Subject: Window-cleaning robot for home use

Hello,

We sell household cleaning appliances and want to add a window-cleaning robot. Our customers have tall panes and balcony glazing that they can't safely reach from outside. The robot should drive over an upright pane by itself, wet it and wipe it. We expect to sell 50,000 a year.

It must fit within 250 x 250 mm and stand no more than 80 mm off the glass, so that it passes behind shutters. Dry, it should weigh at most 1.4 kg. On top of that it carries 0.3 kg of water, hanging lead and rope. It should climb at 60 mm/s or more, carry at least 40 ml of water, and wet the glass ahead of it in both directions of travel. Along a frame it may leave a strip of 10 mm unwiped, corners excepted. Many panes have no frame, so it must notice an open edge and stop in time.

Safety matters most. Standing still on wet glass, it must hold twice its loaded weight. If the mains fails it must go on doing so for 20 minutes. Our safety rope is tied to it by the user, and a fall into the rope puts 420 N on the anchor. People will pull the robot off the glass by hand, with up to 60 N at one grip.

It runs from our 24 V, 72 W adapter, whose 5.5 x 2.1 mm plug has an M7 locking nut, and obeys our 2.4 GHz handset. The wiping pad must come off by hand for washing.

We assemble in our own plant. Our suppliers cover castings, forgings, sheet metal, extrusions, machining, plastics, rubber, textiles, springs, printed parts, electronics and catalogue components.

Regards,
Product management

## Design

**What has to hold it up**

I aim for 1.2 kg dry. With the 0.3 kg payload the weight is 14.7 N, and twice that is 29 N. The other cases are climbing, a mains failure, an open edge, a 420 N fall and a 60 N pull at a grip.

The pane is reached from one side only, so the holding force is a vacuum. One layout is a pair of spinning round pads with suction in each. Two 120 mm discs fill the 250 mm limit and enclose 0.023 m², or 63 N at 2,800 Pa. The same wet cloth must then wipe, hold and drive, and a disc that crosses an edge loses half the hold. I choose a square pad round one vacuum chamber, with two rubber tracks inside it. The opening, 129 x 165 mm, counts in full and the surrounding pad somewhat less than half, together some 0.030 m². That gives 85 N.

**Sharing the suction between tracks and pad**

A pad fixed to the chassis would take load from the tracks whenever its thickness varied. So it hangs on a floating plate that can drop 1.5 mm and rise 1 mm. Four springs press it down with 2.7 N each, and an EPDM lip seals it to the chassis.

The chassis feels the vacuum inside that lip, about 0.027 m² x 2,800 Pa = 75 N. Springs, feet and lip push back with about 18 N, which leaves 57 N on the tracks and 28 N on pad and feet. At an assumed friction of 0.8 the tracks can pull 45 N. At 0.5 the pad drags with 14 N.

The pad is 213 mm square. The feet stand out to 111 mm from the centre and meet a frame first, so the unwiped strip is 111 - 106.5 = 4.5 mm.

**A fan under 80 mm of height**

A 60 mm impeller at 21,000 rpm has a tip speed of 66 m/s. Air density times that speed squared is 5.2 kPa, of which I need 54%. A 45 mm impeller at the same speed would give about 1,600 Pa. The tracks would keep about 25 N and slip before they could lift the robot.

The outer-rotor motor stands on top of the volute, outside its air path, and its bell rises into the hump that also forms the handle. The fan blows into the body, which vents through side slots and end grilles.

**Tracks that climb and then stay put**

Climbing takes 15 N of weight, 14 N of pad drag and about 2 N of losses: 31 N, or 15.5 N a track. The belt's pitch radius is 14.3 mm, so each pulley needs 0.22 N m.

A 370 brush motor gives 6 mN m at 7,500 rpm. The reduction is 22 x (36/14)² = 145. At an efficiency of 0.36 the pulley gets 0.31 N m at 52 rpm. Eighteen teeth of 5 mm pitch make that 77 mm/s.

Spur gears alone would need more than three further 36:14 pairs to replace the 22:1 worm. The worm also resists back-driving. At 6 mm pitch diameter its lead angle would be 4.8°, against a friction angle of 4.9° at a friction of 0.08 on 20° flanks. That is a thin margin, with the pad's drag behind it, and the fan's vibration can undo it. So the worm has a pitch diameter of 8 mm, for 3.6°, which costs a seventh of the torque. The middle gear's wheel lies toward the belt, 0.5 mm clear of the worm, and the worm wheel sits low, so that the motor clears the case.

Each belt run is tensioned to 15 N. A track slips on the glass at about 23 N, below the 30 N at which the slack run would go limp.

The worm is brass on a hobbed acetal wheel, and the middle gear is PA6, so that it runs on acetal at both meshes. Gear case, cover and outer cheek are PA6-GF30. The 303 stainless shaft turns in two sintered bronze bushes, one on each side of the pulley. Both track modules are the same, one turned half round.

**Seeing the end of the glass**

A pressure sensor alone would notice an edge only when the pad already leaks. So a sprung acetal foot stands at each corner. Past an edge it drops 2.5 mm and its blade cuts a light beam.

The drop is complete when the edge is 87 mm from the centre. In the direction of travel 23 mm of pad still seals, which is 0.3 s at 77 mm/s. Sideways only about 5 mm is left, so the controller must keep the robot square to edges. The sole's 30° cone is 3.2 mm high, more than the drop, so the pane lifts the foot again when the robot backs off.

**Water whichever way it drives**

A wick straight to each spray would have to lift water some 200 mm from the front tank when the robot stands tail up. Instead, a felt wick reaches all four corners of the tank and a peristaltic pump draws from it. The pump sends 1.5 ml/min past both mesh atomisers and back, so either can start at once. The tank holds about 53 ml, of which the felt fills 11 ml.

**Mains failure and the rope**

A 14.8 V, 800 mAh pack takes over the fan through diodes. Slowed to 16,500 rpm, the fan gives 2,800 x (16.5/21)² = 1,730 Pa. I estimate 23 W, so 11 of its 11.8 Wh last 28 minutes, and 28 x 0.8 = 22 once the pack has aged to 80%. With 650 mAh an aged pack would last only 18.

The rope goes round an upright 5 mm clevis pin in a pocket in the side wall. With the rope midway, floor and roof each bear 210 N on at least 5 x 5 mm, or at most 8.4 MPa. If it lies against one of them, that one bears more, but no more than 420 N or 16.8 MPa. Three ribs carry the pull into the roof of the track's well. With pocket and ribs 2 mm thick I estimate 28 MPa at the worst place in the ABS, against a yield of about 42. A factor of 1.5 is thin for the last thing that stops a fall. So they are 3 mm thick, for about 28 x 2/3 = 19 MPa and a factor of 2.2.

**Making 50,000 a year**

This volume pays for moulds. Chassis, shell, hump, tank and fan housings are ABS with walls of about 2 mm and draft. Slides are kept to side features: the rope pocket, exhaust slots, grip windows, hose spigots and the gear case's ears. Pad layers, wick and gaskets are flat, so they are die-cut. Belt, lip seal and filler cap are pressed in shut moulds. Motors, pump, pack, discs, hoses and the locking socket are bought.

**Leads, assembly and service**

The main board lies on the right track's well and carries the drivers, charger, gyroscope and 2.4 GHz receiver. Plug-in leads run in clips along the walls. Each track motor's plug passes through a 9 mm hole in the well's roof, which a slit grommet then seals against the vacuum.

The chassis takes the track modules first, then feelers, water set, fan, battery and main board. The finished top, the plate and the pad follow. Under the pad, holes in the plate let a driver reach the shell's screws. A track module comes out downward after two screws, but its lead must first be unplugged under the shell.

**Check against the brief**

- Size: met for the robot itself, 222 x 222 mm over the feet against 250, and 72.5 mm over the button against 80. The adapter's plug stands up from the deck, 40 mm off the glass, which leaves 40 mm for the plug and its lead; that is to be tested, and if they need more, the socket must be laid flat.
- Mass: 1.2 kg by estimate, to be weighed.
- Climbing speed with 0.3 kg: 77 mm/s by calculation. Grip on wet glass is to be tested, as climbing needs a friction of 0.5 under the tracks.
- Water: met, 42 ml against 40, even without what the felt fills.
- Wetting ahead both ways: not met. The mist leaves parallel to the pane, 21.5 mm above it, and gravity doesn't bring it to upright glass. Both atomisers must be tilted toward the pane. The angle has to be found by trial on upright glass, and the seats, hoses and leads worked out anew round the tilted holders.
- Unwiped strip: met, 4.5 mm of the 10 allowed. The feet cost about 30 mm in each corner of the pane.
- Open edges: to be tested, sideways above all.
- Twice the loaded weight: 45 + 14 = 59 N on mains and about 35 N on the pack, against 29 N. On the pack the tracks need a friction of 0.6 for it, more than climbing asks. Wet friction and the worm's locking are to be tested.
- 20 minutes without mains: 28 by estimate with a new pack and 22 with one aged to 80%, to be tested. Both count on a full charge, so the controller still needs a rule that bars a start on too little.
- Rope, 420 N: to be tested. I estimate a factor of 2.2 with the rope midway and pulling straight out. The stress with it against floor or roof, or pulling aslant, has to be worked out before release.
- Grip, 60 N: to be tested. With weld ears of 1.5 mm I estimate a local peak of 35 MPa at one of them, which leaves little margin, and a grip that breaks drops the robot. So the ears are 2.5 mm thick, for about 35 x 1.5/2.5 = 21 MPa and a factor of 2.
- Adapter: about 68 of 72 W with everything on, to be tested. The socket fits the plug and its nut.
- Handset: the receiver is on board, its range is to be tested.
- Pad off by hand: met, it is held by hook strips. Two keys stop it from going on a quarter turn off.

The model that follows doesn't have the tilted atomisers yet. Please hold its release for them, as without them the robot doesn't wet the glass.

design.py (build123d, millimetres) builds the pieces and their assembly, and ends with product, the parts list, where each made piece names the folder of its shop programs. Its other words: bodies: what moves as one, the first standing still; joins: how the copies of a body hold; joints: a tree, each at 0 in the pose drawn; holds_by: the pair that keeps a setting, or hand, or load; loose: taken away before the rest moves; lifted: off the floor for this move; stops: copies that meet at the end of a range; couples: gears, screws, belts and cables; followers: pushed along until they touch; rolls: how it runs on the floor; springs: their two ends; cables: drawn only; order: each copy with the way it comes from, and how far; show: about six seconds of the product at work; along: threaded on before the wire is fixed; bends: pressed aside as the other moves; yearly: how many are made in a year; spec: the ratings, loads, sizes and flows of such a product; drives: what moves each axis; tools: tool points with their payload. Part 1 of 3:

FILE: design.py
"""Square window-cleaning robot: a suction fan, two worm-driven tracks, a floating pad, four edge feelers and a spray at each end.

z = 0 is the glass, x is the way of travel (the tank is at the front, -x), and +y is the robot's right.
"""
import functools
import math

from build123d import *


# ---- moulding and fastening
WALL = 2.0
THIN_WALL = 1.6
SHOW_DRAFT = 1.0
DRAFT = 0.6
BIG_PILOT, BIG_CLEAR, BIG_BOSS = 2.3, 3.3, 6.0  # for 2.9 thread-forming screws
SMALL_PILOT, SMALL_CLEAR, SMALL_BOSS = 1.7, 2.5, 4.8  # for 2.2 thread-forming screws
HUB_LAND = 5.0
BOARD_T, BOARD_R, BOARD_HOLE, PEG_HOLE = 1.6, 2.0, 2.4, 2.2
CUT = Mode.SUBTRACT
HALF_TURN = [Rot(0, 0, 0), Rot(0, 0, 180)]
QUARTER_TURNS = [Rot(0, 0, 90 * k) for k in range(4)]

# ---- shell
SIDE = 216.0
CORNER_R = 9.0
SKIRT_Z = 12.0
DECK_Z = 40.0
PLINTH_Z = 47.0
CEILING_Z = DECK_Z - WALL
EDGE_R = 0.8
SLOT_X, SLOT_L, SLOT_H = 32.0, 45.0, 2.4
NOTCH_FOOT, NOTCH_HEAD, NOTCH_Z = 89.0, 53.0, 26.0
FILLER_AT, CAP_D, CAP_TAB_L, CAP_TAB_W = (-85.5, -51.0), 24.0, 13.5, 8.0
SOCKET_AT = (79.5, 61.5)
SOCKET_FLATS = 7.2  # keep it from turning under the plug's nut
SHELL_SCREWS = [(x * 99.5, y * 71.0) for x in (-1, 1) for y in (-1, 1)]
HUMP_SCREWS = [(x * 53.0, y * 94.0) for x in (-1, 1) for y in (-1, 1)]
TOWER_Z = 28.0
NAIL_ROOM, SCOOP_L = 1.0, 4.0  # under the cap's tab and in the deck before it
ROPE_GAP, ROPE_PIN_AT, ROPE_PIN_D, ROPE_PIN_Z, ROPE_HEAD = 24.0, (0.0, 99.5), 5.0, (9.0, 31.0), (8.0, 2.0)  # clevis pin ISO 2341
ROPE_WALL, ROPE_POCKET_Y = 3.0, 101.0  # of the rope's pocket and its ribs; the middle of the pocket's round back

# ---- hump: each flank is an arc swept round an upright axis, each wing an arc swept along x
TOP_Z = 72.0
ROOF_Z = TOP_Z - WALL
WAIST_AXIS_X, FLANK_R, FLANK_CENTRE = 304.5, 54.5, (-8.0, 32.0)
WAIST_AXIS = Axis((WAIST_AXIS_X, 0, 0), (0, 0, 1))
WING_R, WING_CENTRE = 124.0, (30.0, -49.0)
HUMP_HALF = SIDE / 2 - (PLINTH_Z - SKIRT_Z) * math.tan(math.radians(SHOW_DRAFT))
PLINTH_R = WAIST_AXIS_X - FLANK_CENTRE[0] - math.sqrt(FLANK_R**2 - (PLINTH_Z - FLANK_CENTRE[1]) ** 2)
INLAY_HALF, INLAY_CROWN_HALF, INLAY_BULGE, INLAY_Z = 63.0, 33.0, (53.5, 63.0), (50.5, 69.7)
POCKET_HALF, POCKET_Z, POCKET_DEPTH, POCKET_WALL, EAR_T = 28.0, (55.5, 68.0), 4.5, 1.5, 2.5
BUTTON_AT, BUTTON_D, RING_D, BUTTON_TRAVEL = (0.0, -30.5), 16.0, 19.5, 0.25
BUTTON_TOP, RING_Z = TOP_Z + 0.5, ROOF_Z - 1.2
BUTTON_PLAY = 0.3  # so that no tolerance holds the switch down
BUTTON_FLANGE_Z = (RING_Z - BUTTON_PLAY - 1.2, RING_Z - BUTTON_PLAY)
SIDE_WALL, WING_RIB_X = 2.5, 30.5
WINDOW_AT, WINDOW_SIZE, WINDOW_R, WINDOW_T = (0.0, 38.5), (34.0, 23.0), 2.5, 0.5

# ---- chassis
FLOOR_Z = SKIRT_Z + WALL
CHASSIS_HALF = SIDE / 2 - WALL - 0.25
WELL_X, WELL_Y, WELL_Z, WELL_R = (-61.5, 64.0), (23.5, 82.5), 35.0, 4.0
WELL_TOP = WELL_Z + WALL
DUCT_SIZE, DUCT_WALL, DUCT_Z = (48.0, 30.4), 2.0, 35.6
GRILLE_X, GRILLE_PITCH, GRILLE_SLOT, GRILLE_Z = 104.2, 3.6, 1.8, 28.0
GROMMET_D, GROMMET_PITCH = 9.0, 1.8  # the hole passes a JST PH 2-way plug, 7.3 over its corners
NIPPLE_AT, NIPPLE_Z, TAP_D = (27.0, 36.5), 42.0, 1.3
RIB_X, CENTRING_X, FLOOR_RIB_X, RIB_T, RIM_Z = 24.0, 18.0, 34.5, 1.4, 24.0
CLIP_X, CLIP_Y, CLIP_Z = 46.0, (89.0, 103.0), (27.0, 34.0)
REAR_CLIP_X, REAR_CLIP_Y, REAR_CLIP_Z = 95.0, (-45.0, 42.0), (32.0, 37.0)
ROPE_TIE_PITCH = 9.0  # of the three ribs that tie the rope's pocket to the right well
ROPE_TIE_CREST_Y = 85.0  # from here their tops fall from the well's roof to the pocket's
FRONT_WAY_X, LID_WAY_Y = -67.0, 12.0  # the front leads run behind the tank, and in a groove across its lid

# ---- corner feelers, drawn pressed in by the glass; in free air they stand out beyond the pad
FOOT_XY, FOOT_D, FOOT_H, FOOT_WAIST_Z = 98.5, 25.0, 11.0, 6.0
FOOT_DROP, FOOT_LIFT = 2.5, SKIRT_Z - FOOT_H
RAMP_H, RAMP_ANGLE = 3.2, 30.0  # the sole's cone is higher than the drop, so that a pane's edge lifts the foot again
STEM_D, STEM_Z, BLADE_Z, BLADE_T, BLADE_REACH = 6.6, (5.0, 33.0), 27.5, 1.6, 14.5
GUIDE_Z = STEM_Z[1] - 3
CORNERS = [turn * Pos(FOOT_XY, FOOT_XY) * Rot(0, 0, -135) for turn in QUARTER_TURNS]  # own x points to the robot's middle
SENSOR_Z, SENSOR_SPAN, SENSOR_W = 17.0, (7.5, 29.5), 18.0
FORK_X, SENSOR_SCREW, SENSOR_PEG, SENSOR_PLUG_X = 12.0, (19.0, 5.0), (19.0, -6.0), 26.0
FOOT_SPRING = dict(wire=0.6, outer=9.6, active_coils=7, free_length=16.0, fitted_length=SKIRT_Z - WALL)

# ---- pad and its floating plate
CLOTH_T, BACKING_T, LOOP_T = 2.0, 1.5, 1.5
PAD_T = CLOTH_T + BACKING_T + LOOP_T
PAD_HALF, PAD_NOTCH, PLATE_HALF, PLATE_NOTCH = 106.5, 80.5, 106.5, 84.5
PLATE_Z = PAD_T + WALL
PLATE_DROP, PLATE_LIFT = 1.5, 1.0
OPENING, OPENING_R = (129.0, 165.0), 9.0
KEY_L, KEY_Z = 24.0, 2.0  # two keys that a pad clears only the right way round
SEAL_SIZE, SEAL_R = (147.0, 173.0), 18.0  # inside the mid-line of the pad's front and rear, which have no springs, so that the vacuum presses them on the glass
SEAL_W, LIP_ROOT, LIP_L, LIP_T, LIP_ANGLE, PLATE_RIB_Z = 2.4, 1.4, 6.2, (1.1, 0.85), 32.0, 10.0  # the lip thins from root to tip
PLATE_POSTS = [(x * 68.0, y * 97.0) for x in (-1, 1) for y in (-1, 1)]
POST_END_Z, CUP_Z, POCKET_TOP_Z = 9.7, 13.0, 24.0
CUP_CEILING = POST_END_Z + PLATE_DROP
HOOK_SIZE, HOOK_T, HOOK_BITE, HOOK_OFFSET = (116.0, 12.0), 1.0, 0.3, 95.0  # the hooks stand out into the pad's loops
PLATE_SPRING = dict(wire=0.6, outer=9.6, active_coils=4, free_length=18.0, fitted_length=POCKET_TOP_Z - CUP_Z)

# ---- track module. Its own x is the robot's, its y is the height, and its z runs inward from the belt's middle.
TRACK_Y = 66.0
MODULES = [turn * Pos(0, TRACK_Y) * Rot(90, 0, 0) for turn in HALF_TURN]
BELT_PITCH, PULLEY_TEETH, RUN_TEETH, BELT_W = 5.0, 18, 17, 18.0  # T5 teeth
PULLEY_R, AXLE_H = 13.9, 16.5
CORDS, CORD_PITCH, CORD_W, CORD_T = 7, 2.2, 1.0, 0.8  # on the pitch line
AXLE_X = RUN_TEETH * BELT_PITCH / 2
DRIVE_AT, IDLER_AT = (AXLE_X, AXLE_H), (-AXLE_X, AXLE_H)
CHEEK = 10.5
CASE_FLOOR, CASE_SPLIT, COVER_FLOOR = CHEEK + WALL, 25.0, 37.5
CASE_X, CASE_Y, CASE_WALL, CASE_R = (-38.0, 57.0), (3.0, WELL_Z), 1.8, 3.2
FRAME_HALF, SPACER_HALF, SPACER_GAP = 52.0, 26.0, 2.0
TOOTH_H = 1.2
AIR_WAY_W, AIR_WAY_DEPTH = 7.0, 2.5
FINE_MODULE, COARSE_MODULE, PINION_SHIFT = 0.5, 0.6, 0.3
WORM_TEETH, PINION_TEETH, WHEEL_TEETH = 22, 14, 36
WORM_PITCH_D, WORM_L, WORM_BORE, WORM_LEAD = 8.0, 10.0, 2.0, math.pi * FINE_MODULE
WORM_D, WORM_ROOT_D, WORM_ROOT_W = WORM_PITCH_D + 2 * FINE_MODULE, WORM_PITCH_D - 2.5 * FINE_MODULE, 0.4
LEAD_ANGLE = math.degrees(math.atan(FINE_MODULE / WORM_PITCH_D))
TWIST = math.degrees(math.tan(math.radians(LEAD_ANGLE)) / (FINE_MODULE * WORM_TEETH / 2))  # of the worm wheel's teeth, a mm
SPUR_RATIO = WHEEL_TEETH / PINION_TEETH
TRACK_RATIO = WORM_TEETH * SPUR_RATIO**2
MIDDLE_ANGLE, WORM_ANGLE = 185.0, 199.0
MESH_CLOSER = 0.05  # under load the gears give way on their pins


def polar(r, angle, about=(0, 0)):
    return (about[0] + r * math.cos(math.radians(angle)), about[1] + r * math.sin(math.radians(angle)))


MIDDLE_AT = polar(COARSE_MODULE * (PINION_TEETH + WHEEL_TEETH) / 2 - MESH_CLOSER, MIDDLE_ANGLE, DRIVE_AT)
WORM_WHEEL_AT = polar(FINE_MODULE * (PINION_TEETH + WHEEL_TEETH) / 2 - MESH_CLOSER, WORM_ANGLE, MIDDLE_AT)
MOTOR_H = WORM_WHEEL_AT[1] + (FINE_MODULE * WORM_TEETH + WORM_PITCH_D) / 2
WORM_WHEEL_Z, MIDDLE_Z, OUTPUT_Z = (15.5, 23.0, 27.0), (16.0, 20.0, 28.5), (16.7, 22.0, 28.5, 30.8)
END_PLAY = 0.2
FLANGE_Z = (CHEEK - END_PLAY - 1.0, CHEEK - END_PLAY)
MOTOR_FACE, MOTOR_D, MOTOR_L, MOTOR_BOSS_D, MOTOR_HOLES = 5.0, 24.4, 30.8, 6.4, 17.0  # face of a 370 motor
MOTOR_PLATE_SIZE, MOTOR_PLATE_R, MOTOR_PLATE_T, MOTOR_PLATE_BORE, MOTOR_PLATE_HOLE = (24.8, 22.0), 1.0, 0.91, 6.5, 3.2
SHAFT_D, JOURNAL_D, SHAFT_FLAT, SHAFT_CHAMFER = 5.0, 3.96, 2.0, 0.3
SHAFT_Z = (-14.3, -10.35, 30.85, 34.8)
BUSH_BORE, BUSH_D, BUSH_L = 4.03, 8.0, 4.0
GEAR_PIN_D, GEAR_PIN_L, GEAR_PIN_Z, IDLER_PIN_D, IDLER_PIN_L, IDLER_PIN_CHAMFER = 3.0, 20.0, 12.5, 4.0, 31.0, 0.3
TAKE_UP, TENSION_D, TENSION_L, TENSION_Z = 1.0, 2.0, 12.0, 12.9  # two M2 screws draw the idler's pin along its slots
COVER_SCREWS = [(CASE_X[0] + CASE_R, CASE_Y[0] + CASE_R), (CASE_X[0] + CASE_R, CASE_Y[1] - CASE_R), (CASE_X[1] - CASE_R, CASE_Y[1] - CASE_R)]
FRAME_SCREWS, FRAME_SEAT = [(-14.0, AXLE_H), (14.0, AXLE_H)], 3.0
MOUNT_X, MOUNT_Y, MOUNT_Z = (-46.0, 60.3), (25.0, 28.0), 19.0
LEAD_X, LEAD_D, TERMINAL_PITCH = -27.5, 1.0, 5.2
GROMMET_AT = (LEAD_X, TRACK_Y - CASE_SPLIT)

# ---- fan
FAN_Z, FAN_SPLIT, FAN_TOP, FAN_WALL = 37.5, 45.0, 51.8, 1.8
IMPELLER_D, EYE_D, BLADES, BLADE_W, BLADE_SWEEP = 60.0, 24.0, 9, 6.0, 66.0
SHROUD_Z, SHROUD_T, DISC_T, KEY_H = 40.0, 1.4, 1.5, 0.4
HUB_D, HUB_BORE, HUB_GROOVE, HUB_Z = 6.0, 2.97, (5.0, 2.5), (SHROUD_Z + SHROUD_T + 0.5, SHROUD_Z + SHROUD_T + BLADE_W + DISC_T)
TONGUE_R, TONGUE_ANGLE, VOLUTE_ARCS, MOUTH_Y = 32.0, -50.0, [(33.0, 100.0), (35.0, 95.0), (37.5, 97.0)], -46.0
FAN_SCREWS = [(x * 37.0, y * 27.5) for x in (-1, 1) for y in (-1, 1)]
FAN_MOTOR_Z, FAN_MOTOR_D, FAN_SHAFT_D = 56.0, 32.0, 3.0
FAN_MOTOR_SCREWS = [polar(21.0, a) for a in (30, 150, 270)]
GASKET_T, GASKET_GROW = 3.0, (-0.6, 3.4)  # all of it lies under the housing's floor
GUARD_D, GUARD_Z, FAN_LEAD_Z = 53.0, 60.4, 54.7
FAN_CLIP_X, FAN_CLIP_Y, FAN_CLIP_Z = -LEAD_X, (-7.0, 14.0), 57.0

# ---- water
TANK_X, TANK_HALF, TANK_Z, BAY_X, BAY_HALF = (-101.0, -68.0), 65.0, (14.2, 36.2), -79.0, 23.0
FILLER_D, LID_TOP = 16.0, TANK_Z[1] + THIN_WALL
VENT_AT, VENT_D, VENT_T = (FILLER_AT[0], 40.0), 8.0, 0.3
SPRAY_Z, DISC_D, MESH_T, RING_FIT = 21.5, 16.0, 0.6, 1.2
TANK_SCREWS = [(-75.0, -69.0), (-75.0, 69.0)]
BARB_D, BARB_BORE, BARB_L, HOSE_D, HOSE_BORE, HOSE_Y = 3.2, 1.2, 5.0, 4.0, 2.5, 19.35
PORT_PITCH = 9.6
INLET_Z, OUTLET_Z = SPRAY_Z - PORT_PITCH / 2, SPRAY_Z + PORT_PITCH / 2
WICK_W, WICK_T, WICK_SQUEEZE, PIPE_TOP = 8.0, 8.0, 0.3, INLET_Z + BARB_BORE / 2 + 1.0
WICK_Z = SPRAY_Z - WICK_T / 2
WICK_PEGS = [(x, side * y) for x, y in ((TANK_X[1] - THIN_WALL - WICK_W / 2, HOSE_Y), (TANK_X[0] + 6, TANK_HALF - THIN_WALL - WICK_W / 2)) for side in (-1, 1)]
PUMP_AT, PUMP_HEAD, PUMP_MOTOR = (45.0, 16.0), (16.0, 9.0, 16.0), (12.0, 25.0, 10.0)
PUMP_HOLES, PUMP_EAR_Z = [(x * 10.5, -10.0) for x in (-1, 1)], (6.0, 7.5)
PUMP = Pos(*PUMP_AT, FLOOR_Z)
NOZZLE_X, NOZZLE_HALF, NOZZLE_TOP, NOZZLE_SCREW_Y = 100.0, 19.0, 9.5, 12.5
HOLDER_DEPTH = 6.0
SPRAYS = [turn * Location(Plane((NOZZLE_X, 0, SPRAY_Z), x_dir=(0, 1, 0), z_dir=(1, 0, 0))) for turn in HALF_TURN]

# ---- electrics
BATTERY_AT, BATTERY_SIZE = (78.0, -36.2), (27.0, 64.0, 22.0)
BATTERY_PAD_SIZE, BATTERY_PAD_R, BATTERY_PAD_T = (22.0, 54.0), 2.0, 1.5
MAIN_X, MAIN_Y, MAIN_Z = 45.0, (45.0, 92.0), 42.0
MAIN_SCREWS = [(x * 40.0, y) for x in (-1, 1) for y in (57.5, 78.0)]
MAIN_PROPS = [(0.0, 60.0), (0.0, 80.0)]
EDGE_PLUGS = {"front right feeler": -40.8, "front left feeler": -33.8, "front atomiser": -27.3, "socket": 9.5, "battery": 19.2,
              "rear atomiser": 27.6, "rear left feeler": 33.8, "rear right feeler": 40.8}  # x along the main board's outer edge
TOP_PLUGS = {"right motor": (-28.3, 54.6), "panel": (-15.0, 54.6), "fan": (-2.5, 65.0), "left motor": (12.0, 54.6), "pump": (18.4, 54.6)}
PRESSURE_AT, PORT_D, PORT_Z = (NIPPLE_AT[0] + 1.5, 58.0), 3.0, (3.5, 9.0)
PANEL_X, PANEL_Y, PANEL_Z, PANEL_HOLE_D = 22.5, (-44.0, 47.0), 61.0, 35.0
PANEL_SCREWS = [(-16.0, BUTTON_AT[1]), (16.0, BUTTON_AT[1]), (0.0, 23.0)]
SWITCH_H = 4.3


# ================================================================ features that the mouldings share
def taper(outline, z0, z1, mode=Mode.ADD, draft=DRAFT):
    """Extrudes an outline from z0, where it is widest, to z1, with draft."""
    solids = [Solid.extrude(Pos(0, 0, z0) * face, (0, 0, z1 - z0)) for face in outline.faces()]
    if draft:
        root = Plane((0, 0, z0), z_dir=(0, 0, z1 - z0))
        solids = [solid.draft(solid.faces().filter_by(Plane.XY, reverse=True), root, draft) for solid in solids]
    add(solids, mode=mode)


def oblong(xs, ys, r=0.0):
    """A rectangle between two x and two y, with round corners."""
    with BuildSketch() as outline:
        with Locations((sum(xs) / 2, sum(ys) / 2)):
            Rectangle(abs(xs[1] - xs[0]), abs(ys[1] - ys[0]))
        if r:
            fillet(outline.vertices(), r)
    return outline.sketch


def rounded(corners):
    """An outline through corners (x, y, radius)."""
    with BuildSketch() as outline:
        Polygon(*[(x, y) for x, y, _ in corners], align=None)
        for x, y, r in corners:
            if r:
                fillet(outline.vertices().sort_by_distance((x, y, 0))[0], r)
    return outline.sketch


def two_flats(d, across):
    """A circle with a flat toward +y and one toward -y."""
    with BuildSketch() as outline:
        Circle(d / 2)
        Rectangle(2 * d, across, mode=Mode.INTERSECT)
    return outline.sketch


def span(size, middle=0.0):
    return (middle - size / 2, middle + size / 2)


def block(xs, ys, z0, z1, r=0.0, mode=Mode.ADD, draft=DRAFT):
    """A rib, wall or pocket that narrows from z0 to z1."""
    taper(oblong(xs, ys, r), z0, z1, mode, draft)


def post(d, z0, z1, mode=Mode.ADD, draft=DRAFT):
    """A round boss or cored hole, d across at z0, that narrows toward z1."""
    radii = (d / 2, d / 2 - abs(z1 - z0) * math.tan(math.radians(draft)))
    with Locations((0, 0, (z0 + z1) / 2)):
        if draft:
            Cone(*(radii if z1 > z0 else radii[::-1]), abs(z1 - z0), mode=mode)
        else:
            Cylinder(d / 2, abs(z1 - z0), mode=mode)


def rod(d, z0, z1):
    post(d, z0, z1, draft=0)


def core_pin(d, z0, z1, lead_in=0.3, mode=Mode.ADD, draft=0.0):
    """The pin that forms a hole, flared at its mouth, z0."""
    tip = d / 2 - abs(z1 - z0) * math.tan(math.radians(draft))
    turned((0, z0), (d / 2 + lead_in, z0), (d / 2, z0 + math.copysign(lead_in, z1 - z0)), (tip, z1), (0, z1), mode=mode)


def pilot(d, z0, z1, mode=CUT):
    """The hole for a thread-forming screw, d across on the mean where the screw grips."""
    core_pin(d + 0.08, z0, z1, 0.3, mode, DRAFT)


def bore(d, z0, z1, lead_in=0.0):
    """A straight hole whose mouth is at z0."""
    if lead_in:
        core_pin(d, z0, z1, lead_in, CUT)
    else:
        post(d, z0, z1, CUT, draft=0)


def wire_clip(xs, slot_x, slot, z0, zs):
    """A rib along x, with a slot between the heights zs that pinches the wires."""
    with BuildPart() as clip:
        block(xs, span(THIN_WALL), z0, zs[1])
        block(span(slot, slot_x), span(2 * THIN_WALL), zs[1], zs[0], mode=CUT)
    return clip.part


def hub_bore(outline, z0, z1):
    """A long bore whose two core pins meet in the middle: straight there, and drafted toward both ends."""
    low, high = span(HUB_LAND, (z0 + z1) / 2)
    taper(outline, low, high, CUT, 0)
    taper(outline, low, z0, CUT, -DRAFT)
    taper(outline, high, z1, CUT, -DRAFT)


def turned(*points, mode=Mode.ADD):
    """Revolves the section (radius, z) or (radius, z, corner radius) about z."""
    with BuildPart() as tool:
        revolve(Plane.XZ * rounded([(*p, 0)[:3] for p in points]), Axis.Z)
    add(tool.part, mode=mode)


# ================================================================ shell and hump
@functools.cache
def notch_tool():
    """The trapezoid notch in the rear skirt, run out through the wall."""
    foot, head = NOTCH_FOOT / 2, NOTCH_HEAD / 2
    with BuildPart() as notch:
        outline = rounded([(-foot, SKIRT_Z, 0), (foot, SKIRT_Z, 0), (head, NOTCH_Z, 5), (-head, NOTCH_Z, 5)])
        extrude(Plane.YZ.offset(GRILLE_X) * outline, 60, dir=(1, 0, 0))
    return notch.part


@functools.cache
def rope_gap_tool():
    """The gap in the right skirt where the safety rope is tied."""
    half = ROPE_GAP / 2
    with BuildPart() as gap:
        outline = rounded([(-half - 0.5, SKIRT_Z, 0), (half + 0.5, SKIRT_Z, 0), (half, NOTCH_Z, 3), (-half, NOTCH_Z, 3)])
        extrude(Plane.XZ.offset(-GRILLE_X) * outline, 60, dir=(0, 1, 0))
    return gap.part


@functools.cache
def slots_tool():
    """The two exhaust slots of one side wall."""
    with BuildPart() as slots:
        with BuildSketch(Plane.XZ.offset(-GRILLE_X)):
            with Locations((-SLOT_X, DECK_Z), (SLOT_X, DECK_Z)):
                SlotOverall(SLOT_L, SLOT_H)
        extrude(amount=-60)
    return slots.part


def cap_outline(gap=0.0, tab_gap=0.0):
    with BuildSketch() as outline:
        Circle(CAP_D / 2 + gap)
        add(oblong(span(2 * (CAP_TAB_L + tab_gap) - CAP_TAB_W, CAP_TAB_W / 2), span(CAP_TAB_W + 2 * tab_gap), 1 + tab_gap))
    return outline.sketch


def nail_scoop():
    """The slope in the deck that leads a nail under the cap's tab."""
    edge, low = CAP_TAB_L + 1, CEILING_Z + 0.6
    with BuildPart() as scoop:
        with BuildSketch(Plane.XZ):
            Polygon((edge - 1, low), (edge, low), (edge + SCOOP_L, DECK_Z), (edge - 1, DECK_Z), align=None)
        extrude(amount=CAP_TAB_W / 2, both=True)
    return scoop.part


def make_shell():
    inner = span(SIDE - 2 * WALL)
    with BuildPart() as shell:
        block(span(SIDE), span(SIDE), SKIRT_Z, PLINTH_Z, CORNER_R, draft=SHOW_DRAFT)
        with Locations((-WAIST_AXIS_X, 0), (WAIST_AXIS_X, 0)):  # the two decks, sunk beside the plinth
            add(plinth_relief(), mode=CUT, rotation=(0, 0, 90))
        deck_rim = [e for e in shell.edges().filter_by_position(Axis.Z, DECK_Z - 0.01, DECK_Z + 0.01) if e.length < SIDE]
        fillet(deck_rim, EDGE_R)
        block(inner, inner, SKIRT_Z, CEILING_Z, CORNER_R - WALL, CUT, SHOW_DRAFT)
        with BuildSketch(mode=Mode.PRIVATE) as opening:
            Rectangle(SIDE, 2 * (HUMP_HALF - SIDE_WALL))
            with Locations((-WAIST_AXIS_X, 0), (WAIST_AXIS_X, 0)):
                Circle(PLINTH_R + WALL, mode=CUT)
        taper(opening.sketch, PLINTH_Z, CEILING_Z, CUT)
        for x, y in HUMP_SCREWS:  # ledges with a seat for each boss of the hump
            block((math.copysign(abs(x) - 5.5, x), math.copysign(abs(x) + 18, x)), span(14, y), CEILING_Z, DECK_Z, 3, draft=0)
        with Locations(*HUMP_SCREWS):
            bore(BIG_CLEAR, CEILING_Z, DECK_Z)
        with Locations(*SHELL_SCREWS):
            post(BIG_BOSS, CEILING_Z, TOWER_Z)
            pilot(BIG_PILOT, TOWER_Z, CEILING_Z - 0.2)
        with Locations(*HALF_TURN):
            block((NOZZLE_X + 0.3, NOZZLE_X + 1.6), span(24), CEILING_Z, SPRAY_Z + NOZZLE_TOP + 0.1)  # keeps the nozzle down
            add(notch_tool(), mode=CUT)
            add(slots_tool(), mode=CUT)
        add(rope_gap_tool(), mode=CUT)
        with Locations(ROPE_PIN_AT):  # keeps the rope pin down
            block(span(10), (-4, HUMP_HALF - 1 - ROPE_PIN_AT[1]), CEILING_Z, DECK_Z, 1, draft=0)
            block(span(THIN_WALL), span(ROPE_HEAD[0] - 2), CEILING_Z, ROPE_PIN_Z[1] + ROPE_HEAD[1] + 0.2)
        with Locations(FILLER_AT):
            taper(cap_outline(0.3, 1.0), CEILING_Z, DECK_Z, CUT, draft=0)
            add(nail_scoop(), mode=CUT)
        with Locations(SOCKET_AT):
            taper(two_flats(8.2, SOCKET_FLATS + 0.2), CEILING_Z, DECK_Z, CUT, draft=0)
    return shell.part


def plinth_relief():
    with BuildPart() as relief:
        post(2 * PLINTH_R, PLINTH_Z, DECK_Z, draft=SHOW_DRAFT)
    return relief.part


@functools.cache
def flank(depth=0.0):
    """All that lies deeper than depth behind the rear flank."""
    r, (cx, cz) = FLANK_R - depth, FLANK_CENTRE
    low, high = [(cx + math.sqrt(r**2 - (z - cz) ** 2), z) for z in (CEILING_Z, TOP_Z + 4)]
    with BuildPart() as sector:
        with BuildSketch(Plane.XZ):
            with BuildLine():
                RadiusArc(high, low, r)
                Polyline(low, (-SIDE / 2, low[1]), (-SIDE / 2, high[1]), high)
            make_face()
        revolve(axis=WAIST_AXIS, revolution_arc=70)
    return sector.part.rotate(WAIST_AXIS, -35)


@functools.cache
def hump_body(depth=0.0):
    """The hump as one solid, or the room inside a wall of that thickness."""
    r, (cy, cz), top = WING_R - depth, WING_CENTRE, TOP_Z - depth
    crease = (cy + math.sqrt(r**2 - (top - cz) ** 2), top)
    if depth:
        eave = foot = (cy + math.sqrt(r**2 - (PLINTH_Z - cz) ** 2), PLINTH_Z)
    else:
        eave, foot = (HUMP_HALF, cz + math.sqrt(r**2 - (HUMP_HALF - cy) ** 2)), (HUMP_HALF, PLINTH_Z)
    with BuildPart() as body:
        with BuildSketch(Plane.YZ):
            with BuildLine():
                Line((0, top), crease)
                RadiusArc(crease, eave, r)
                Polyline(*dict.fromkeys([eave, foot, (0, PLINTH_Z)]))
                mirror(about=Plane.YZ)
            make_face()
        extrude(amount=80, both=True)
        for turn in HALF_TURN:
            add(turn * flank(depth), mode=Mode.INTERSECT)
    return body.part


def inlay_outline(grow=0.0):
    """The grip inlay, seen along x."""
    low, high = INLAY_Z
    with BuildSketch() as outline:
        with BuildLine():
            Line((0, low), (INLAY_HALF + 1.5, low))
            ThreePointArc((INLAY_HALF + 1.5, low), INLAY_BULGE, (INLAY_CROWN_HALF, high))
            Line((INLAY_CROWN_HALF, high), (0, high))
            mirror(about=Plane.YZ)
        make_face()
        fillet(outline.vertices().group_by(Axis.X)[0] + outline.vertices().group_by(Axis.X)[-1], 1.8)
        if grow:
            offset(amount=grow, kind=Kind.INTERSECTION)
    return outline.sketch


def through_flank(outline, x_from=90.0, x_to=15.0, draft=0.0):
    """A prism through the rear flank, straight unless a draft narrows it inward."""
    with BuildPart() as prism:
        taper(outline, x_from, x_to, draft=draft)
    return Plane.YZ * prism.part


def make_hump():
    with BuildPart() as hump:
        add(hump_body())
        fillet(hump.edges().filter_by_position(Axis.Z, PLINTH_Z + 5, TOP_Z + 1), EDGE_R)
        add(hump_body(WALL), mode=CUT)
        with Locations(*HALF_TURN):
            add(through_flank(inlay_outline()), mode=CUT)
            add(sill_relief(), mode=CUT)
        with Locations(*HALF_TURN):
            add(wing_bosses())
        with Locations(*PANEL_SCREWS):
            post(SMALL_BOSS, ROOF_Z, PANEL_Z + BOARD_T)
            pilot(SMALL_PILOT, PANEL_Z + BOARD_T, ROOF_Z - 0.2)
        with Locations(*HUMP_SCREWS):
            pilot(BIG_PILOT, DECK_Z, DECK_Z + 14)
        with Locations(BUTTON_AT):
            bore(RING_D + 0.2, ROOF_Z, TOP_Z)
        with Locations(WINDOW_AT):
            block(span(WINDOW_SIZE[0] + 0.6), span(WINDOW_SIZE[1] + 0.6), TOP_Z, TOP_Z - WINDOW_T, WINDOW_R + 0.3, CUT, 0)
            block(span(WINDOW_SIZE[0] - 10), span(WINDOW_SIZE[1] - 10), ROOF_Z, TOP_Z, 2, CUT, 0)  # lets the lights through
    return hump.part


def sill_relief():
    """Takes the knife edge off the inner side of the grip window's sill."""
    land_z = INLAY_Z[0] - 1.5
    land_r = WAIST_AXIS_X - FLANK_CENTRE[0] - math.sqrt((FLANK_R - WALL) ** 2 - (land_z + 0.5 - FLANK_CENTRE[1]) ** 2)
    with BuildPart() as relief:
        block((0, INLAY_HALF), span(2 * INLAY_HALF - 6), land_z, INLAY_Z[0], draft=0)
        with Locations((WAIST_AXIS_X, 0)):
            Cylinder(land_r, 2 * TOP_Z, mode=CUT)
    return relief.part


def wing_bosses():
    """The two screw bosses that hang from the right wing, and two ribs that back the shell's side wall."""
    with BuildPart() as bosses:
        with Locations(*[(x, y) for x, y in HUMP_SCREWS if y > 0]):
            post(BIG_BOSS + 0.4, DECK_Z + 20, DECK_Z)
        with GridLocations(2 * WING_RIB_X, 1, 2, 1):
            block(span(RIB_T), (HUMP_HALF - 9, HUMP_HALF - SIDE_WALL - 0.1), PLINTH_Z + 7, PLINTH_Z - 3.5)
        with Locations((0, *WING_CENTRE)):
            Cylinder(WING_R - WALL / 2, SIDE, rotation=(0, 90, 0), mode=Mode.INTERSECT)
    return bosses.part


def pocket_tool(grow=0.0):
    """The finger pocket's prism, and with grow its wall's."""
    half, low, high = POCKET_HALF + grow, POCKET_Z[0] - grow, POCKET_Z[1] + grow
    outline = rounded([(-half, low, 2 + grow), (half, low, 2 + grow), (half - 0.5, high, 7 + grow), (0.5 - half, high, 7 + grow)])
    return through_flank(outline, 46, 18, DRAFT)


def make_grip():
    ear = oblong((INLAY_CROWN_HALF + 14, INLAY_HALF + 3), (INLAY_Z[0] + 2.6, INLAY_BULGE[1] + 2), 2)
    sill = oblong((POCKET_HALF - 6, INLAY_HALF - 5), span(5.6, INLAY_Z[0]), 1)
    with BuildPart() as grip:
        add((through_flank(inlay_outline(-0.15)) & flank()) - flank(WALL))
        add((pocket_tool(POCKET_WALL) & flank(WALL / 2)) - flank(POCKET_DEPTH + POCKET_WALL))
        add(pocket_tool() - flank(POCKET_DEPTH), mode=CUT)
        with BuildSketch(mode=Mode.PRIVATE) as ears:  # welded behind the hump's flank
            add(inlay_outline(3.0))
            add(inlay_outline(-2.0), mode=CUT)
            with BuildSketch(mode=Mode.INTERSECT):
                add([ear, sill])
                mirror(about=Plane.YZ)
        add((through_flank(ears.sketch) & flank(WALL)) - flank(WALL + EAR_T))
    return grip.part


def make_button_ring():
    """A light guide round the button."""
    r, hole, low = RING_D / 2, BUTTON_D / 2 + 0.25, RING_Z
    with BuildPart() as ring:
        turned((hole, low), (r + 1.8, low), (r + 1.8, ROOF_Z), (r, ROOF_Z), (r, BUTTON_TOP, 0.4), (hole + 0.05, BUTTON_TOP))
    return ring.part


def make_button():
    r, top, (low, flange) = BUTTON_D / 2, BUTTON_TOP, BUTTON_FLANGE_Z
    with BuildPart() as button:
        turned((0, top), (r - 0.05, top, 0.5), (r, flange), (r + 1.5, flange), (r + 1.5, low), (r - 1.3, low), (r - 1.4, top - 1.5), (0, top - 1.5))
        post(2.6, top - 1.5, PANEL_Z + BOARD_T + SWITCH_H)  # presses the switch
    return button.part


def make_window():
    with BuildPart() as window:
        block(span(WINDOW_SIZE[0]), span(WINDOW_SIZE[1]), 0, WINDOW_T, WINDOW_R, draft=0)
    return window.part


def nail_room():
    """The room under the cap's tab."""
    with BuildPart() as room:
        block((CAP_TAB_L - 3.5, CAP_TAB_L + 1), span(CAP_TAB_W + 2), LID_TOP, LID_TOP + NAIL_ROOM, draft=0)
    return room.part


def make_filler_cap():
    seat, plug = LID_TOP, FILLER_D / 2
    with BuildPart() as cap:
        taper(cap_outline(), seat, DECK_Z, draft=0)
        add(nail_room(), mode=CUT)
        turned((plug - 2, seat), (plug + 0.25, seat), (plug + 0.25, seat - 4), (plug - 0.6, seat - 5), (plug - 2, seat - 5))  # squeezed in the filler
    return cap.part


# ================================================================ chassis
def opening_outline(grow=0.0):
    return oblong(span(OPENING[0] + 2 * grow), span(OPENING[1] + 2 * grow), OPENING_R + grow)


def duct_outline(grow=0.0):
    with BuildSketch() as outline:
        SlotOverall(DUCT_SIZE[0] + 2 * grow, DUCT_SIZE[1] + 2 * grow)
    return outline.sketch


def right_well():
    """A track's well, closed at the top, with the ribs that tie it to the rim."""
    with BuildPart() as well:
        block((WELL_X[0] - WALL, WELL_X[1] + WALL), (WELL_Y[0] - WALL, WELL_Y[1] + WALL), FLOOR_Z, WELL_TOP, WELL_R + WALL)
        with GridLocations(2 * CLIP_X, 1, 2, 1):  # side ribs; the leads lie in their notches
            block(span(1.6), (WELL_Y[1] + 1, CHASSIS_HALF - 0.5), FLOOR_Z, CLIP_Z[1])
            block(span(4), CLIP_Y, CLIP_Z[1], CLIP_Z[0], mode=CUT)
        with GridLocations(2 * RIB_X, 1, 2, 1):
            block(span(RIB_T), (WELL_Y[1] + 1, CHASSIS_HALF - 1), FLOOR_Z, RIM_Z - 1)
        for side in (-1, 1):  # the rim that stiffens the floor and centres the shell
            block((side * (ROPE_GAP / 2 + 1), side * (FOOT_XY - 14)), (CHASSIS_HALF - 0.3 - THIN_WALL, CHASSIS_HALF - 0.3), FLOOR_Z, RIM_Z)
        with Locations(*[(x, y) for x, y in FAN_SCREWS if y > 0]):
            post(BIG_BOSS, WELL_TOP, FAN_SPLIT - FAN_WALL)
            pilot(BIG_PILOT, FAN_SPLIT - FAN_WALL, WELL_Z + 1.2)
        with Locations(GROMMET_AT):
            bore(GROMMET_D, WELL_TOP, WELL_Z)
    return well.part


def well_room():
    """The room in a well, less the ribs that centre the module and the two bosses that it is screwed to."""
    y = TRACK_Y - MOUNT_Z
    with BuildPart() as room:
        block(WELL_X, WELL_Y, SKIRT_Z, WELL_Z, WELL_R)
        with GridLocations(2 * CENTRING_X, 1, 2, 1):
            block(span(1.4), (TRACK_Y + CASE_FLOOR + 0.15, WELL_Y[1] + 1), WELL_Z, WELL_Z - 8, mode=CUT)
            block(span(1.4), (WELL_Y[0] - 1, TRACK_Y - COVER_FLOOR - WALL - 0.15), WELL_Z, WELL_Z - 8, mode=CUT)
        block((MOUNT_X[1], WELL_X[1] + 1), span(BIG_BOSS - 1, y), WELL_Z, MOUNT_Y[1], mode=CUT)
        with Locations(*[(x, y) for x in MOUNT_X]):
            post(BIG_BOSS, WELL_Z, MOUNT_Y[1], CUT)
            pilot(BIG_PILOT, MOUNT_Y[1], WELL_TOP - 1.2, Mode.ADD)
    return room.part


def rear_grille():
    """The comb and sill that show in the skirt's notch, and the nozzle's seat behind them."""
    root, tip = CHASSIS_HALF - 1, SIDE / 2 - 0.4
    seat = [(-1.6, -2.5), (-0.1, -2.5), (-0.1, 0.1), (2.6, 0.1), (2.6, 1.6), (-1.6, 1.6)]
    with BuildPart() as grille:
        block((GRILLE_X - WALL, GRILLE_X), span(NOTCH_FOOT + 2), FLOOR_Z, GRILLE_Z)
        for side in (-1, 1):  # deeper where the nozzle doesn't back the teeth
            block((GRILLE_X - 2.9, GRILLE_X), (side * 6 * GRILLE_PITCH, side * (NOTCH_FOOT / 2 + 1)), FLOOR_Z, GRILLE_Z)
        with Locations(*[(GRILLE_X - 1, side * k * GRILLE_PITCH) for k in range(2, 11) for side in (-1, 1)]):
            block(span(6), span(GRILLE_SLOT + 0.2), GRILLE_Z, FLOOR_Z + 1, mode=CUT)
        block((GRILLE_X - 3, GRILLE_X + 1), span(8.6), GRILLE_Z, SPRAY_Z - 4.3, mode=CUT)
        for side in (-1, 1):
            taper(rounded([(NOZZLE_X + x, side * (NOZZLE_HALF + y), 0) for x, y in seat]), FLOOR_Z, SPRAY_Z + 2)
        with BuildSketch(Plane.XZ):
            Polygon((root, SKIRT_Z), (tip, SKIRT_Z), (tip, SKIRT_Z + 1), (root, FLOOR_Z), align=None)
        extrude(amount=NOTCH_FOOT / 2 - 3.2, both=True)
    return grille.part


def feeler_seat():
    """Guide, spring sleeve and board bosses of one corner."""
    with BuildPart() as seat:
        post(STEM_D + 3.8, FLOOR_Z, GUIDE_Z)
        block((0, STEM_D), span(BLADE_T + 0.6), GUIDE_Z, BLADE_Z - FOOT_DROP, mode=CUT)  # the slit's end stops the blade
        post(FOOT_SPRING["outer"] + 3.6, SKIRT_Z, SKIRT_Z - 4.5)
        post(FOOT_SPRING["outer"] + 0.9, SKIRT_Z - 4.5, SKIRT_Z, CUT)
        with Locations(SENSOR_SCREW, SENSOR_PEG):
            post(SMALL_BOSS, FLOOR_Z, SENSOR_Z)
        with Locations(SENSOR_PEG):
            post(PEG_HOLE - 0.2, SENSOR_Z, SENSOR_Z + 2.4)
    return seat.part


@functools.cache
def rope_pocket():
    """The room round the rope pin, run out through the side. Its round back leads a rope's end out again."""
    y, r, heights = ROPE_POCKET_Y, ROPE_GAP / 2, (SKIRT_Z + ROPE_WALL, NOTCH_Z + WALL - ROPE_WALL)
    with BuildPart() as mouth:
        block(span(ROPE_GAP), heights, -CHASSIS_HALF, r - y)
        block(span(ROPE_GAP), heights, -CHASSIS_HALF, -SIDE, draft=0)
    with BuildPart() as pocket:
        block(span(ROPE_GAP + 0.2), (y - r, SIDE), SKIRT_Z, ROPE_PIN_Z[1], r, draft=0)
        add(Plane.XZ * mouth.part, mode=Mode.INTERSECT)
    return pocket.part


def rope_tie():
    """A rib that rises to the well's roof, so that the roof takes the rope's pull and the wall is not bent."""
    y, roof = ROPE_POCKET_Y - 1, NOTCH_Z + WALL
    with BuildPart() as tie:
        block(span(ROPE_WALL), (WELL_Y[1] + 1, y + 1), FLOOR_Z, WELL_TOP)
        with BuildSketch(Plane.YZ):
            Polygon((ROPE_TIE_CREST_Y, WELL_TOP), (y, roof), (y + 1, roof), (y + 1, WELL_TOP), align=None)
        extrude(amount=WALL, both=True, mode=CUT)
    return tie.part


def rope_anchor():
    """A closed pocket, tied to the right well, whose floor and roof bear the rope pin."""
    y, r = ROPE_POCKET_Y, ROPE_GAP / 2 + ROPE_WALL
    with BuildPart() as anchor:
        taper(oblong(span(2 * r + 0.2), (y - r, SIDE), r) & oblong(span(SIDE), (0, CHASSIS_HALF - 0.3)), FLOOR_Z, NOTCH_Z + WALL)
        with GridLocations(ROPE_TIE_PITCH, 1, 3, 1):
            add(rope_tie())
        with Locations(ROPE_PIN_AT):
            post(ROPE_PIN_D + 2 * WALL, NOTCH_Z + WALL, ROPE_PIN_Z[1])
            post(ROPE_PIN_D + 2 * WALL, SKIRT_Z, ROPE_PIN_Z[0])
    return anchor.part


def chassis_bosses():
    """What stands on the floor and on the right well, apart from the corners."""
    x, y = BATTERY_AT
    with BuildPart() as bosses:
        with Locations(*PLATE_POSTS):
            post(16.6, FLOOR_Z, POCKET_TOP_Z + WALL)
        with Locations(*SHELL_SCREWS):
            post(9.8, FLOOR_Z, TOWER_Z)
        with Locations(*TANK_SCREWS):
            post(BIG_BOSS, FLOOR_Z, SPRAY_Z)
        with Locations(*MAIN_SCREWS):
            post(SMALL_BOSS, WELL_TOP, MAIN_Z)
        with Locations(*MAIN_PROPS):
            post(2.6, WELL_TOP, MAIN_Z)
        with Locations(NIPPLE_AT):  # tap for the pressure sensor
            post(PORT_D + 0.1, WELL_TOP, NIPPLE_Z)
        for end in (-1, 1):  # battery fence
            block(span(BATTERY_SIZE[0] - 8, x), span(1.4, y + end * (BATTERY_SIZE[1] / 2 + 0.9)), FLOOR_Z, FLOOR_Z + 4.5)
        block(span(1.4, x + BATTERY_SIZE[0] / 2 + 0.9), span(BATTERY_SIZE[1] / 2, y - 8), FLOOR_Z, FLOOR_Z + 9)
        for rib_y in (y - 20, y + 5):
            block((1 - WELL_X[0], x - BATTERY_SIZE[0] / 2 - 0.2), span(1.4, rib_y), FLOOR_Z, FLOOR_Z + 9)
        for rib_y in (28, REAR_CLIP_Y[1]):
            block((WELL_X[1] + 1, GRILLE_X - 10), span(RIB_T, rib_y), FLOOR_Z, FLOOR_Z + 4)
        with GridLocations(2 * FLOOR_RIB_X, 1, 2, 1):  # they end short of the suction hose
            block(span(RIB_T), (-WELL_Y[0] + 1, PUMP_AT[1] - HOSE_D), FLOOR_Z, FLOOR_Z + 4)
        with Locations(*[PUMP * Pos(at) for at in PUMP_HOLES]):
            post(SMALL_BOSS, 0, PUMP_EAR_Z[0])
        with Locations(*[(0, clip_y) for clip_y in REAR_CLIP_Y]):
            add(wire_clip(span(5.6, REAR_CLIP_X), REAR_CLIP_X, 1.5, FLOOR_Z, REAR_CLIP_Z))
        block((-ROPE_GAP / 2 - WALL, ROPE_GAP / 2 + WALL), (-CHASSIS_HALF + 0.3, -CHASSIS_HALF + 0.3 + THIN_WALL), FLOOR_Z, RIM_Z)
        add(rope_anchor())
        taper(duct_outline(DUCT_WALL), FLOOR_Z, DUCT_Z)
        taper(duct_outline(), DUCT_Z, FLOOR_Z, CUT)
    return bosses.part


def chassis_coring():
    """Pockets, pilots and the inlet grille, as one tool."""
    with BuildPart() as tool:
        with Locations(*PLATE_POSTS):  # spring pockets, with the plate's guide posts in them
            post(13.0, SKIRT_Z, POCKET_TOP_Z)
            post(BIG_BOSS + 0.2, POCKET_TOP_Z, SKIRT_Z, CUT)
            post(3.0, POCKET_TOP_Z + WALL, POST_END_Z + 12)
            pilot(BIG_PILOT, POST_END_Z, POST_END_Z + 10.5, Mode.ADD)
        with Locations(*SHELL_SCREWS):
            post(6.6, SKIRT_Z, TOWER_Z - WALL)
            rod(BIG_CLEAR, TOWER_Z, TOWER_Z - WALL)
        with Locations(*CORNERS):
            post(STEM_D + 0.45, GUIDE_Z, SKIRT_Z)
            with Locations(SENSOR_SCREW):
                pilot(SMALL_PILOT, SENSOR_Z, SKIRT_Z, Mode.ADD)
        with Locations(*TANK_SCREWS):
            pilot(BIG_PILOT, SPRAY_Z, SKIRT_Z + 1.2, Mode.ADD)
        with Locations(*MAIN_SCREWS):
            pilot(SMALL_PILOT, MAIN_Z, WELL_Z + 1.3, Mode.ADD)
        with Locations(NIPPLE_AT):
            rod(TAP_D, NIPPLE_Z, WELL_Z)
        with Locations(*[PUMP * Pos(at) for at in PUMP_HOLES]):
            pilot(SMALL_PILOT, PUMP_EAR_Z[0], -0.5, Mode.ADD)
        with Locations(ROPE_PIN_AT):
            core_pin(ROPE_PIN_D + 0.1, ROPE_PIN_Z[1], ROPE_PIN_Z[0], 0.4)
        with Locations(*HALF_TURN):  # room for each atomiser, and its drain
            block((NOZZLE_X - HOLDER_DEPTH - 0.5, GRILLE_X - WALL), span(14), SKIRT_Z, FLOOR_Z, draft=0)
        with BuildSketch(Plane.XY.offset(SKIRT_Z)):
            with GridLocations(4.4, 1, 10, 1):
                Rectangle(2.8, DUCT_SIZE[1])
            add(duct_outline(-1.6), mode=Mode.INTERSECT)
            Rectangle(DUCT_SIZE[0], 1.6, mode=CUT)
        extrude(amount=WALL)
    return tool.part


def make_chassis():
    with BuildPart() as chassis:
        block(span(2 * CHASSIS_HALF), span(2 * CHASSIS_HALF), SKIRT_Z, FLOOR_Z, CORNER_R - WALL, draft=0)
        with Locations(*PLATE_POSTS):
            post(BIG_BOSS + 0.2 - 2 * (POCKET_TOP_Z - SKIRT_Z) * math.tan(math.radians(DRAFT)), SKIRT_Z, POST_END_Z)
        with Locations(*HALF_TURN):
            add(right_well())
            add(well_room(), mode=CUT)
            add(rear_grille())
        with Locations(*CORNERS):
            add(feeler_seat())
        add(chassis_bosses())
        add(chassis_coring(), mode=CUT)
        add(rope_pocket(), mode=CUT)
    return chassis.part


# ================================================================ corner feelers
def make_foot():
    r = FOOT_D / 2
    sole = r - 0.05 - RAMP_H / math.tan(math.radians(RAMP_ANGLE))
    with BuildPart() as foot:
        turned((0, 0), (sole, 0, 3), (r - 0.05, RAMP_H, 0.8), (r, FOOT_WAIST_Z), (r - 0.6, FOOT_WAIST_Z + 1), (r - 1.4, FOOT_H, 0.9), (r - 3.1, FOOT_H),
               (r - 3.3, RAMP_H + 0.4, 1), (sole - 0.5, WALL, 1), (0, WALL))
        post(8.2, WALL, STEM_Z[0] + 1.2)
        bore(STEM_D - 0.45, STEM_Z[0] + 1.2, STEM_Z[0])
        bore(5.0, 0, STEM_Z[0] - WALL)
        bore(SMALL_CLEAR, 0, STEM_Z[0])
    return foot.part


def make_plunger():
    """Stem and blade of a feeler. Off the glass the blade drops into the optical switch."""
    low, top = STEM_Z
    with BuildPart() as plunger:
        post(STEM_D, top, low)
        block((STEM_D / 2 - 1, BLADE_REACH), span(BLADE_T), top, BLADE_Z)
        post(3.4, top, low + 8, CUT)
        pilot(SMALL_PILOT, low, low + 6)
    return plunger.part


def coil(spring):
    with BuildPart() as tube:
        rod(spring["outer"], 0, spring["fitted_length"])
        bore(spring["outer"] - 2 * spring["wire"], 0, spring["fitted_length"])
    return tube.part


def make_foot_spring():
    return coil(FOOT_SPRING)


def make_plate_spring():
    return coil(PLATE_SPRING)

# ================================================================ pad and plate
def pad_corners(half=PAD_HALF, notch=PAD_NOTCH, r=3.0):
    """Corners (x, y, radius) of a square that leaves room for the four feet."""
    quarter = [(half, notch, r), (notch, notch, FOOT_XY - notch - 0.5), (notch, half, r)]
    return [(x * c - y * s, x * s + y * c, radius) for c, s in ((1, 0), (0, 1), (-1, 0), (0, -1)) for x, y, radius in quarter]


def pad_layer(thickness):
    with BuildPart() as layer:
        with BuildSketch():
            add(rounded(pad_corners()))
            add(opening_outline(), mode=CUT)
        extrude(amount=thickness)
    return layer.part


def make_wiping_cloth():
    """The overlock that binds the pad's three layers round both edges isn't drawn."""
    return pad_layer(CLOTH_T)


def make_pad_backing():
    return pad_layer(BACKING_T)  # airtight foam


def make_pad_loop():
    return pad_layer(LOOP_T)


def make_pad_plate():
    rim_z, seal_x = SKIRT_Z - PLATE_LIFT, (SEAL_SIZE[0] / 2 - SEAL_W - 0.7, SEAL_SIZE[0] / 2 + LIP_L + 0.5)
    with BuildPart() as plate:
        taper(rounded(pad_corners(PLATE_HALF, PLATE_NOTCH, 2.5)), PAD_T, rim_z)
        taper(rounded(pad_corners(PLATE_HALF - THIN_WALL, PLATE_NOTCH - THIN_WALL, 1.0)), rim_z, PLATE_Z, CUT)
        taper(opening_outline(1.5), PLATE_Z, PLATE_RIB_Z)
        taper(opening_outline(), PAD_T, rim_z, CUT)
        with Locations(*HALF_TURN):
            for y in (-60, -30, 0, 30, 60):
                for xs in ((OPENING[0] / 2 + 1, seal_x[0]), (seal_x[1], PLATE_HALF - 1)):
                    block(xs, span(1.5, y), PLATE_Z, PLATE_RIB_Z)
            key = OPENING[1] / 2 - WALL - 0.2
            block(span(KEY_L), (key, key + WALL + 1), PAD_T, PLATE_Z)
            block(span(KEY_L), (key, key + WALL), PAD_T, KEY_Z)
        with Locations(*SHELL_SCREWS):  # a driver reaches the shell's screws
            bore(7.0, PAD_T, PLATE_Z)
        with Locations(*PLATE_POSTS):
            post(12.0, PLATE_Z, CUP_Z)
            post(8.8, PAD_T, CUP_CEILING, CUT)
            bore(BIG_BOSS + 0.5, CUP_Z, PAD_T, 0.3)
        with Locations(*QUARTER_TURNS):
            block(span(HOOK_SIZE[0] + 1), span(HOOK_SIZE[1] + 1, HOOK_OFFSET), PAD_T, PAD_T + HOOK_T - HOOK_BITE, 1, CUT, 0)
    return plate.part


LIP_TIP = polar(LIP_L, LIP_ANGLE, (0, LIP_ROOT))


def make_plate_seal():
    """A lip of 40 Shore A, drawn free. It leans outward, so the air outside presses it on the chassis, as far as the plate can drop."""
    back, tip = polar(LIP_T[0], LIP_ANGLE + 90, (0, LIP_ROOT)), polar(LIP_T[1], LIP_ANGLE + 90, LIP_TIP)
    with BuildSketch(Plane.XZ) as section:
        with Locations((SEAL_R, 0)):
            Polygon((-SEAL_W, 0), (0, 0), (0, LIP_ROOT), LIP_TIP, tip, back, (-SEAL_W, back[1]), align=None)
    with BuildPart() as corner:
        revolve(section.sketch, Axis.Z, 90)
    x, y = (size / 2 - SEAL_R for size in SEAL_SIZE)
    with BuildPart() as seal:
        for turn, (out, half) in zip(QUARTER_TURNS, [(x, y), (y, x)] * 2):
            with Locations(turn * Pos(out, half)):
                add([corner.part, Solid.extrude(section.sketch.face(), (0, -2 * half, 0))])
    return seal.part


# ================================================================ track module
def gear_outline(module, teeth, shift=0.0, backlash=0.08):
    """Involute teeth of 20 degrees, the first on +x."""
    pressure, pitch = math.radians(20), module * teeth / 2
    base, tip, root = pitch * math.cos(pressure), pitch + module * (1 + shift), pitch - module * (1.25 - shift)
    involute = lambda r: math.tan(a := math.acos(base / max(r, base))) - a
    half = lambda r: math.degrees(((math.pi / 2 + 2 * shift * math.tan(pressure)) * module - backlash) / (2 * pitch) + involute(pitch) - involute(r))
    flank_radii = (root, (root + tip) / 2, tip)
    rising, falling = ([polar(r, side * half(r)) for r in flank_radii] for side in (-1, 1))
    with BuildLine() as tooth:
        ThreePointArc(*rising)
        Line(rising[2], falling[2])
        ThreePointArc(*falling)
        Line(falling[0], polar(root, 360 / teeth - half(root)))
    return Face(Wire([edge.rotate(Axis.Z, 360 * k / teeth) for k in range(teeth) for edge in tooth.edges()]))


def shaft_outline(play=0.0):
    return two_flats(SHAFT_D + 2 * play, 2 * (SHAFT_FLAT + play))


def make_worm_wheel():
    """The wheel's teeth are right-handed and follow the worm's lead angle."""
    low, step, top = WORM_WHEEL_Z
    teeth = Pos(0, 0, step) * gear_outline(FINE_MODULE, WORM_TEETH)
    with BuildPart() as gear:
        taper(gear_outline(FINE_MODULE, PINION_TEETH, PINION_SHIFT), low, step, draft=0)
        add(Solid.extrude_linear_with_rotation(teeth, (0, 0, step), (0, 0, top - step), TWIST * (top - step)))
        bore(GEAR_PIN_D + 0.2, low, top, 0.3)
    return gear.part


def make_middle_gear():
    low, step, top = MIDDLE_Z
    with BuildPart() as gear:
        taper(gear_outline(FINE_MODULE, WHEEL_TEETH, -PINION_SHIFT), low, step, draft=0)
        turned((3.4, low), (6.6, low), (6.5, low + 2), (3.5, low + 2), mode=CUT)
        taper(gear_outline(COARSE_MODULE, PINION_TEETH, PINION_SHIFT), step, top, draft=0)
        bore(GEAR_PIN_D + 0.2, low, top, 0.3)
    return gear.part


def make_output_gear():
    low, teeth_low, teeth_top, top = OUTPUT_Z
    middle, hub = (teeth_low + teeth_top) / 2, SHAFT_D / 2 + WALL
    with BuildPart() as gear:
        taper(gear_outline(COARSE_MODULE, WHEEL_TEETH, -PINION_SHIFT), teeth_low, teeth_top, draft=0)
        for face, end, way in ((teeth_low, low, -1), (teeth_top, top, 1)):
            post(16.2, face, middle + way, CUT)
            post(2 * hub, middle, end)
        hub_bore(shaft_outline(0.03), low, top)
    return gear.part


def pulley_blank():
    """A T5 pulley with one flange, on +z. It has its nominal size under the belt's middle."""
    (flange, end), hub = FLANGE_Z, SHAFT_D + 2 * WALL
    with BuildPart() as pulley:
        post(2 * (PULLEY_R + flange * math.tan(math.radians(DRAFT))), flange, -BELT_W / 2)
        groove = rounded([(-1.0, PULLEY_R - 1.55, 0), (1.0, PULLEY_R - 1.55, 0), (1.9, PULLEY_R + 0.4, 0), (-1.9, PULLEY_R + 0.4, 0)])
        with PolarLocations(0, PULLEY_TEETH):
            taper(groove, -BELT_W / 2, flange, CUT)
        rod(2 * PULLEY_R + 3, flange, end)
        for way, face in ((1, end), (-1, -BELT_W / 2)):
            post(2 * PULLEY_R - 6.4, face, way, CUT)
            post(hub, 0, way * end)
    return pulley.part


def make_drive_pulley():
    with BuildPart() as pulley:
        add(pulley_blank())
        hub_bore(shaft_outline(0.03), -CHEEK, CHEEK)
    return pulley.part


def make_idler():
    with BuildPart() as idler:
        add(pulley_blank())
        with BuildSketch(mode=Mode.PRIVATE) as hole:
            Circle(IDLER_PIN_D / 2 + 0.1)
        hub_bore(hole.sketch, -CHEEK, CHEEK)
    return idler.part


def belt_places(r):
    """A place for each tooth round the loop, its y pointing outward."""
    run = [Pos(-AXLE_X + k * BELT_PITCH, r) for k in range(RUN_TEETH)]
    bend = [Pos(AXLE_X, 0) * Rot(0, 0, -360 * k / PULLEY_TEETH) * Pos(0, r) for k in range(PULLEY_TEETH // 2)]
    return [turn * place for turn in HALF_TURN for place in run + bend]


@functools.cache
def make_belt_cord():
    """An endless sleeve of cord fabric: aramid cords, tied by a few picks. The rubber flows between them into the teeth."""
    with BuildSketch() as loop:
        SlotCenterToCenter(2 * AXLE_X, 2 * (PULLEY_R + CORD_T))
        SlotCenterToCenter(2 * AXLE_X, 2 * PULLEY_R, mode=CUT)
    half = (CORDS - 1) * CORD_PITCH / 2
    with BuildPart() as cord:
        for k in range(CORDS):
            taper(loop.sketch, *span(CORD_W, k * CORD_PITCH - half), draft=0)
        with GridLocations(1, 2 * PULLEY_R + CORD_T, 1, 2):
            block(span(CORD_W), span(CORD_T), -half, half, draft=0)
    return cord.part


def make_belt():
    """Toothed inside, with a grooved tread, and cured round its cords."""
    with BuildPart() as belt:
        with BuildSketch():
            SlotCenterToCenter(2 * AXLE_X, 2 * AXLE_H)
            SlotCenterToCenter(2 * AXLE_X, 2 * PULLEY_R, mode=CUT)
            with Locations(*belt_places(PULLEY_R)):
                Polygon((-0.8, -TOOTH_H), (0.8, -TOOTH_H), (1.3, -0.25), (1.3, 0.3), (-1.3, 0.3), (-1.3, -0.25), align=None)
            with Locations(*belt_places(AXLE_H)):
                Polygon((-0.5, -0.7), (0.5, -0.7), (0.7, 0.3), (-0.7, 0.3), align=None, mode=CUT)
        extrude(amount=BELT_W / 2, both=True)
        add(make_belt_cord(), mode=CUT)
    return belt.part


def gear_room():
    """The inside of gear case and cover, less the three screw corners."""
    with BuildSketch() as room:
        add(oblong((CASE_X[0] + CASE_WALL, CASE_X[1] - CASE_WALL), (CASE_Y[0] + CASE_WALL, CASE_Y[1] - CASE_WALL), 1.5))
        add(screw_corners(4.2), mode=CUT)
    return room.sketch
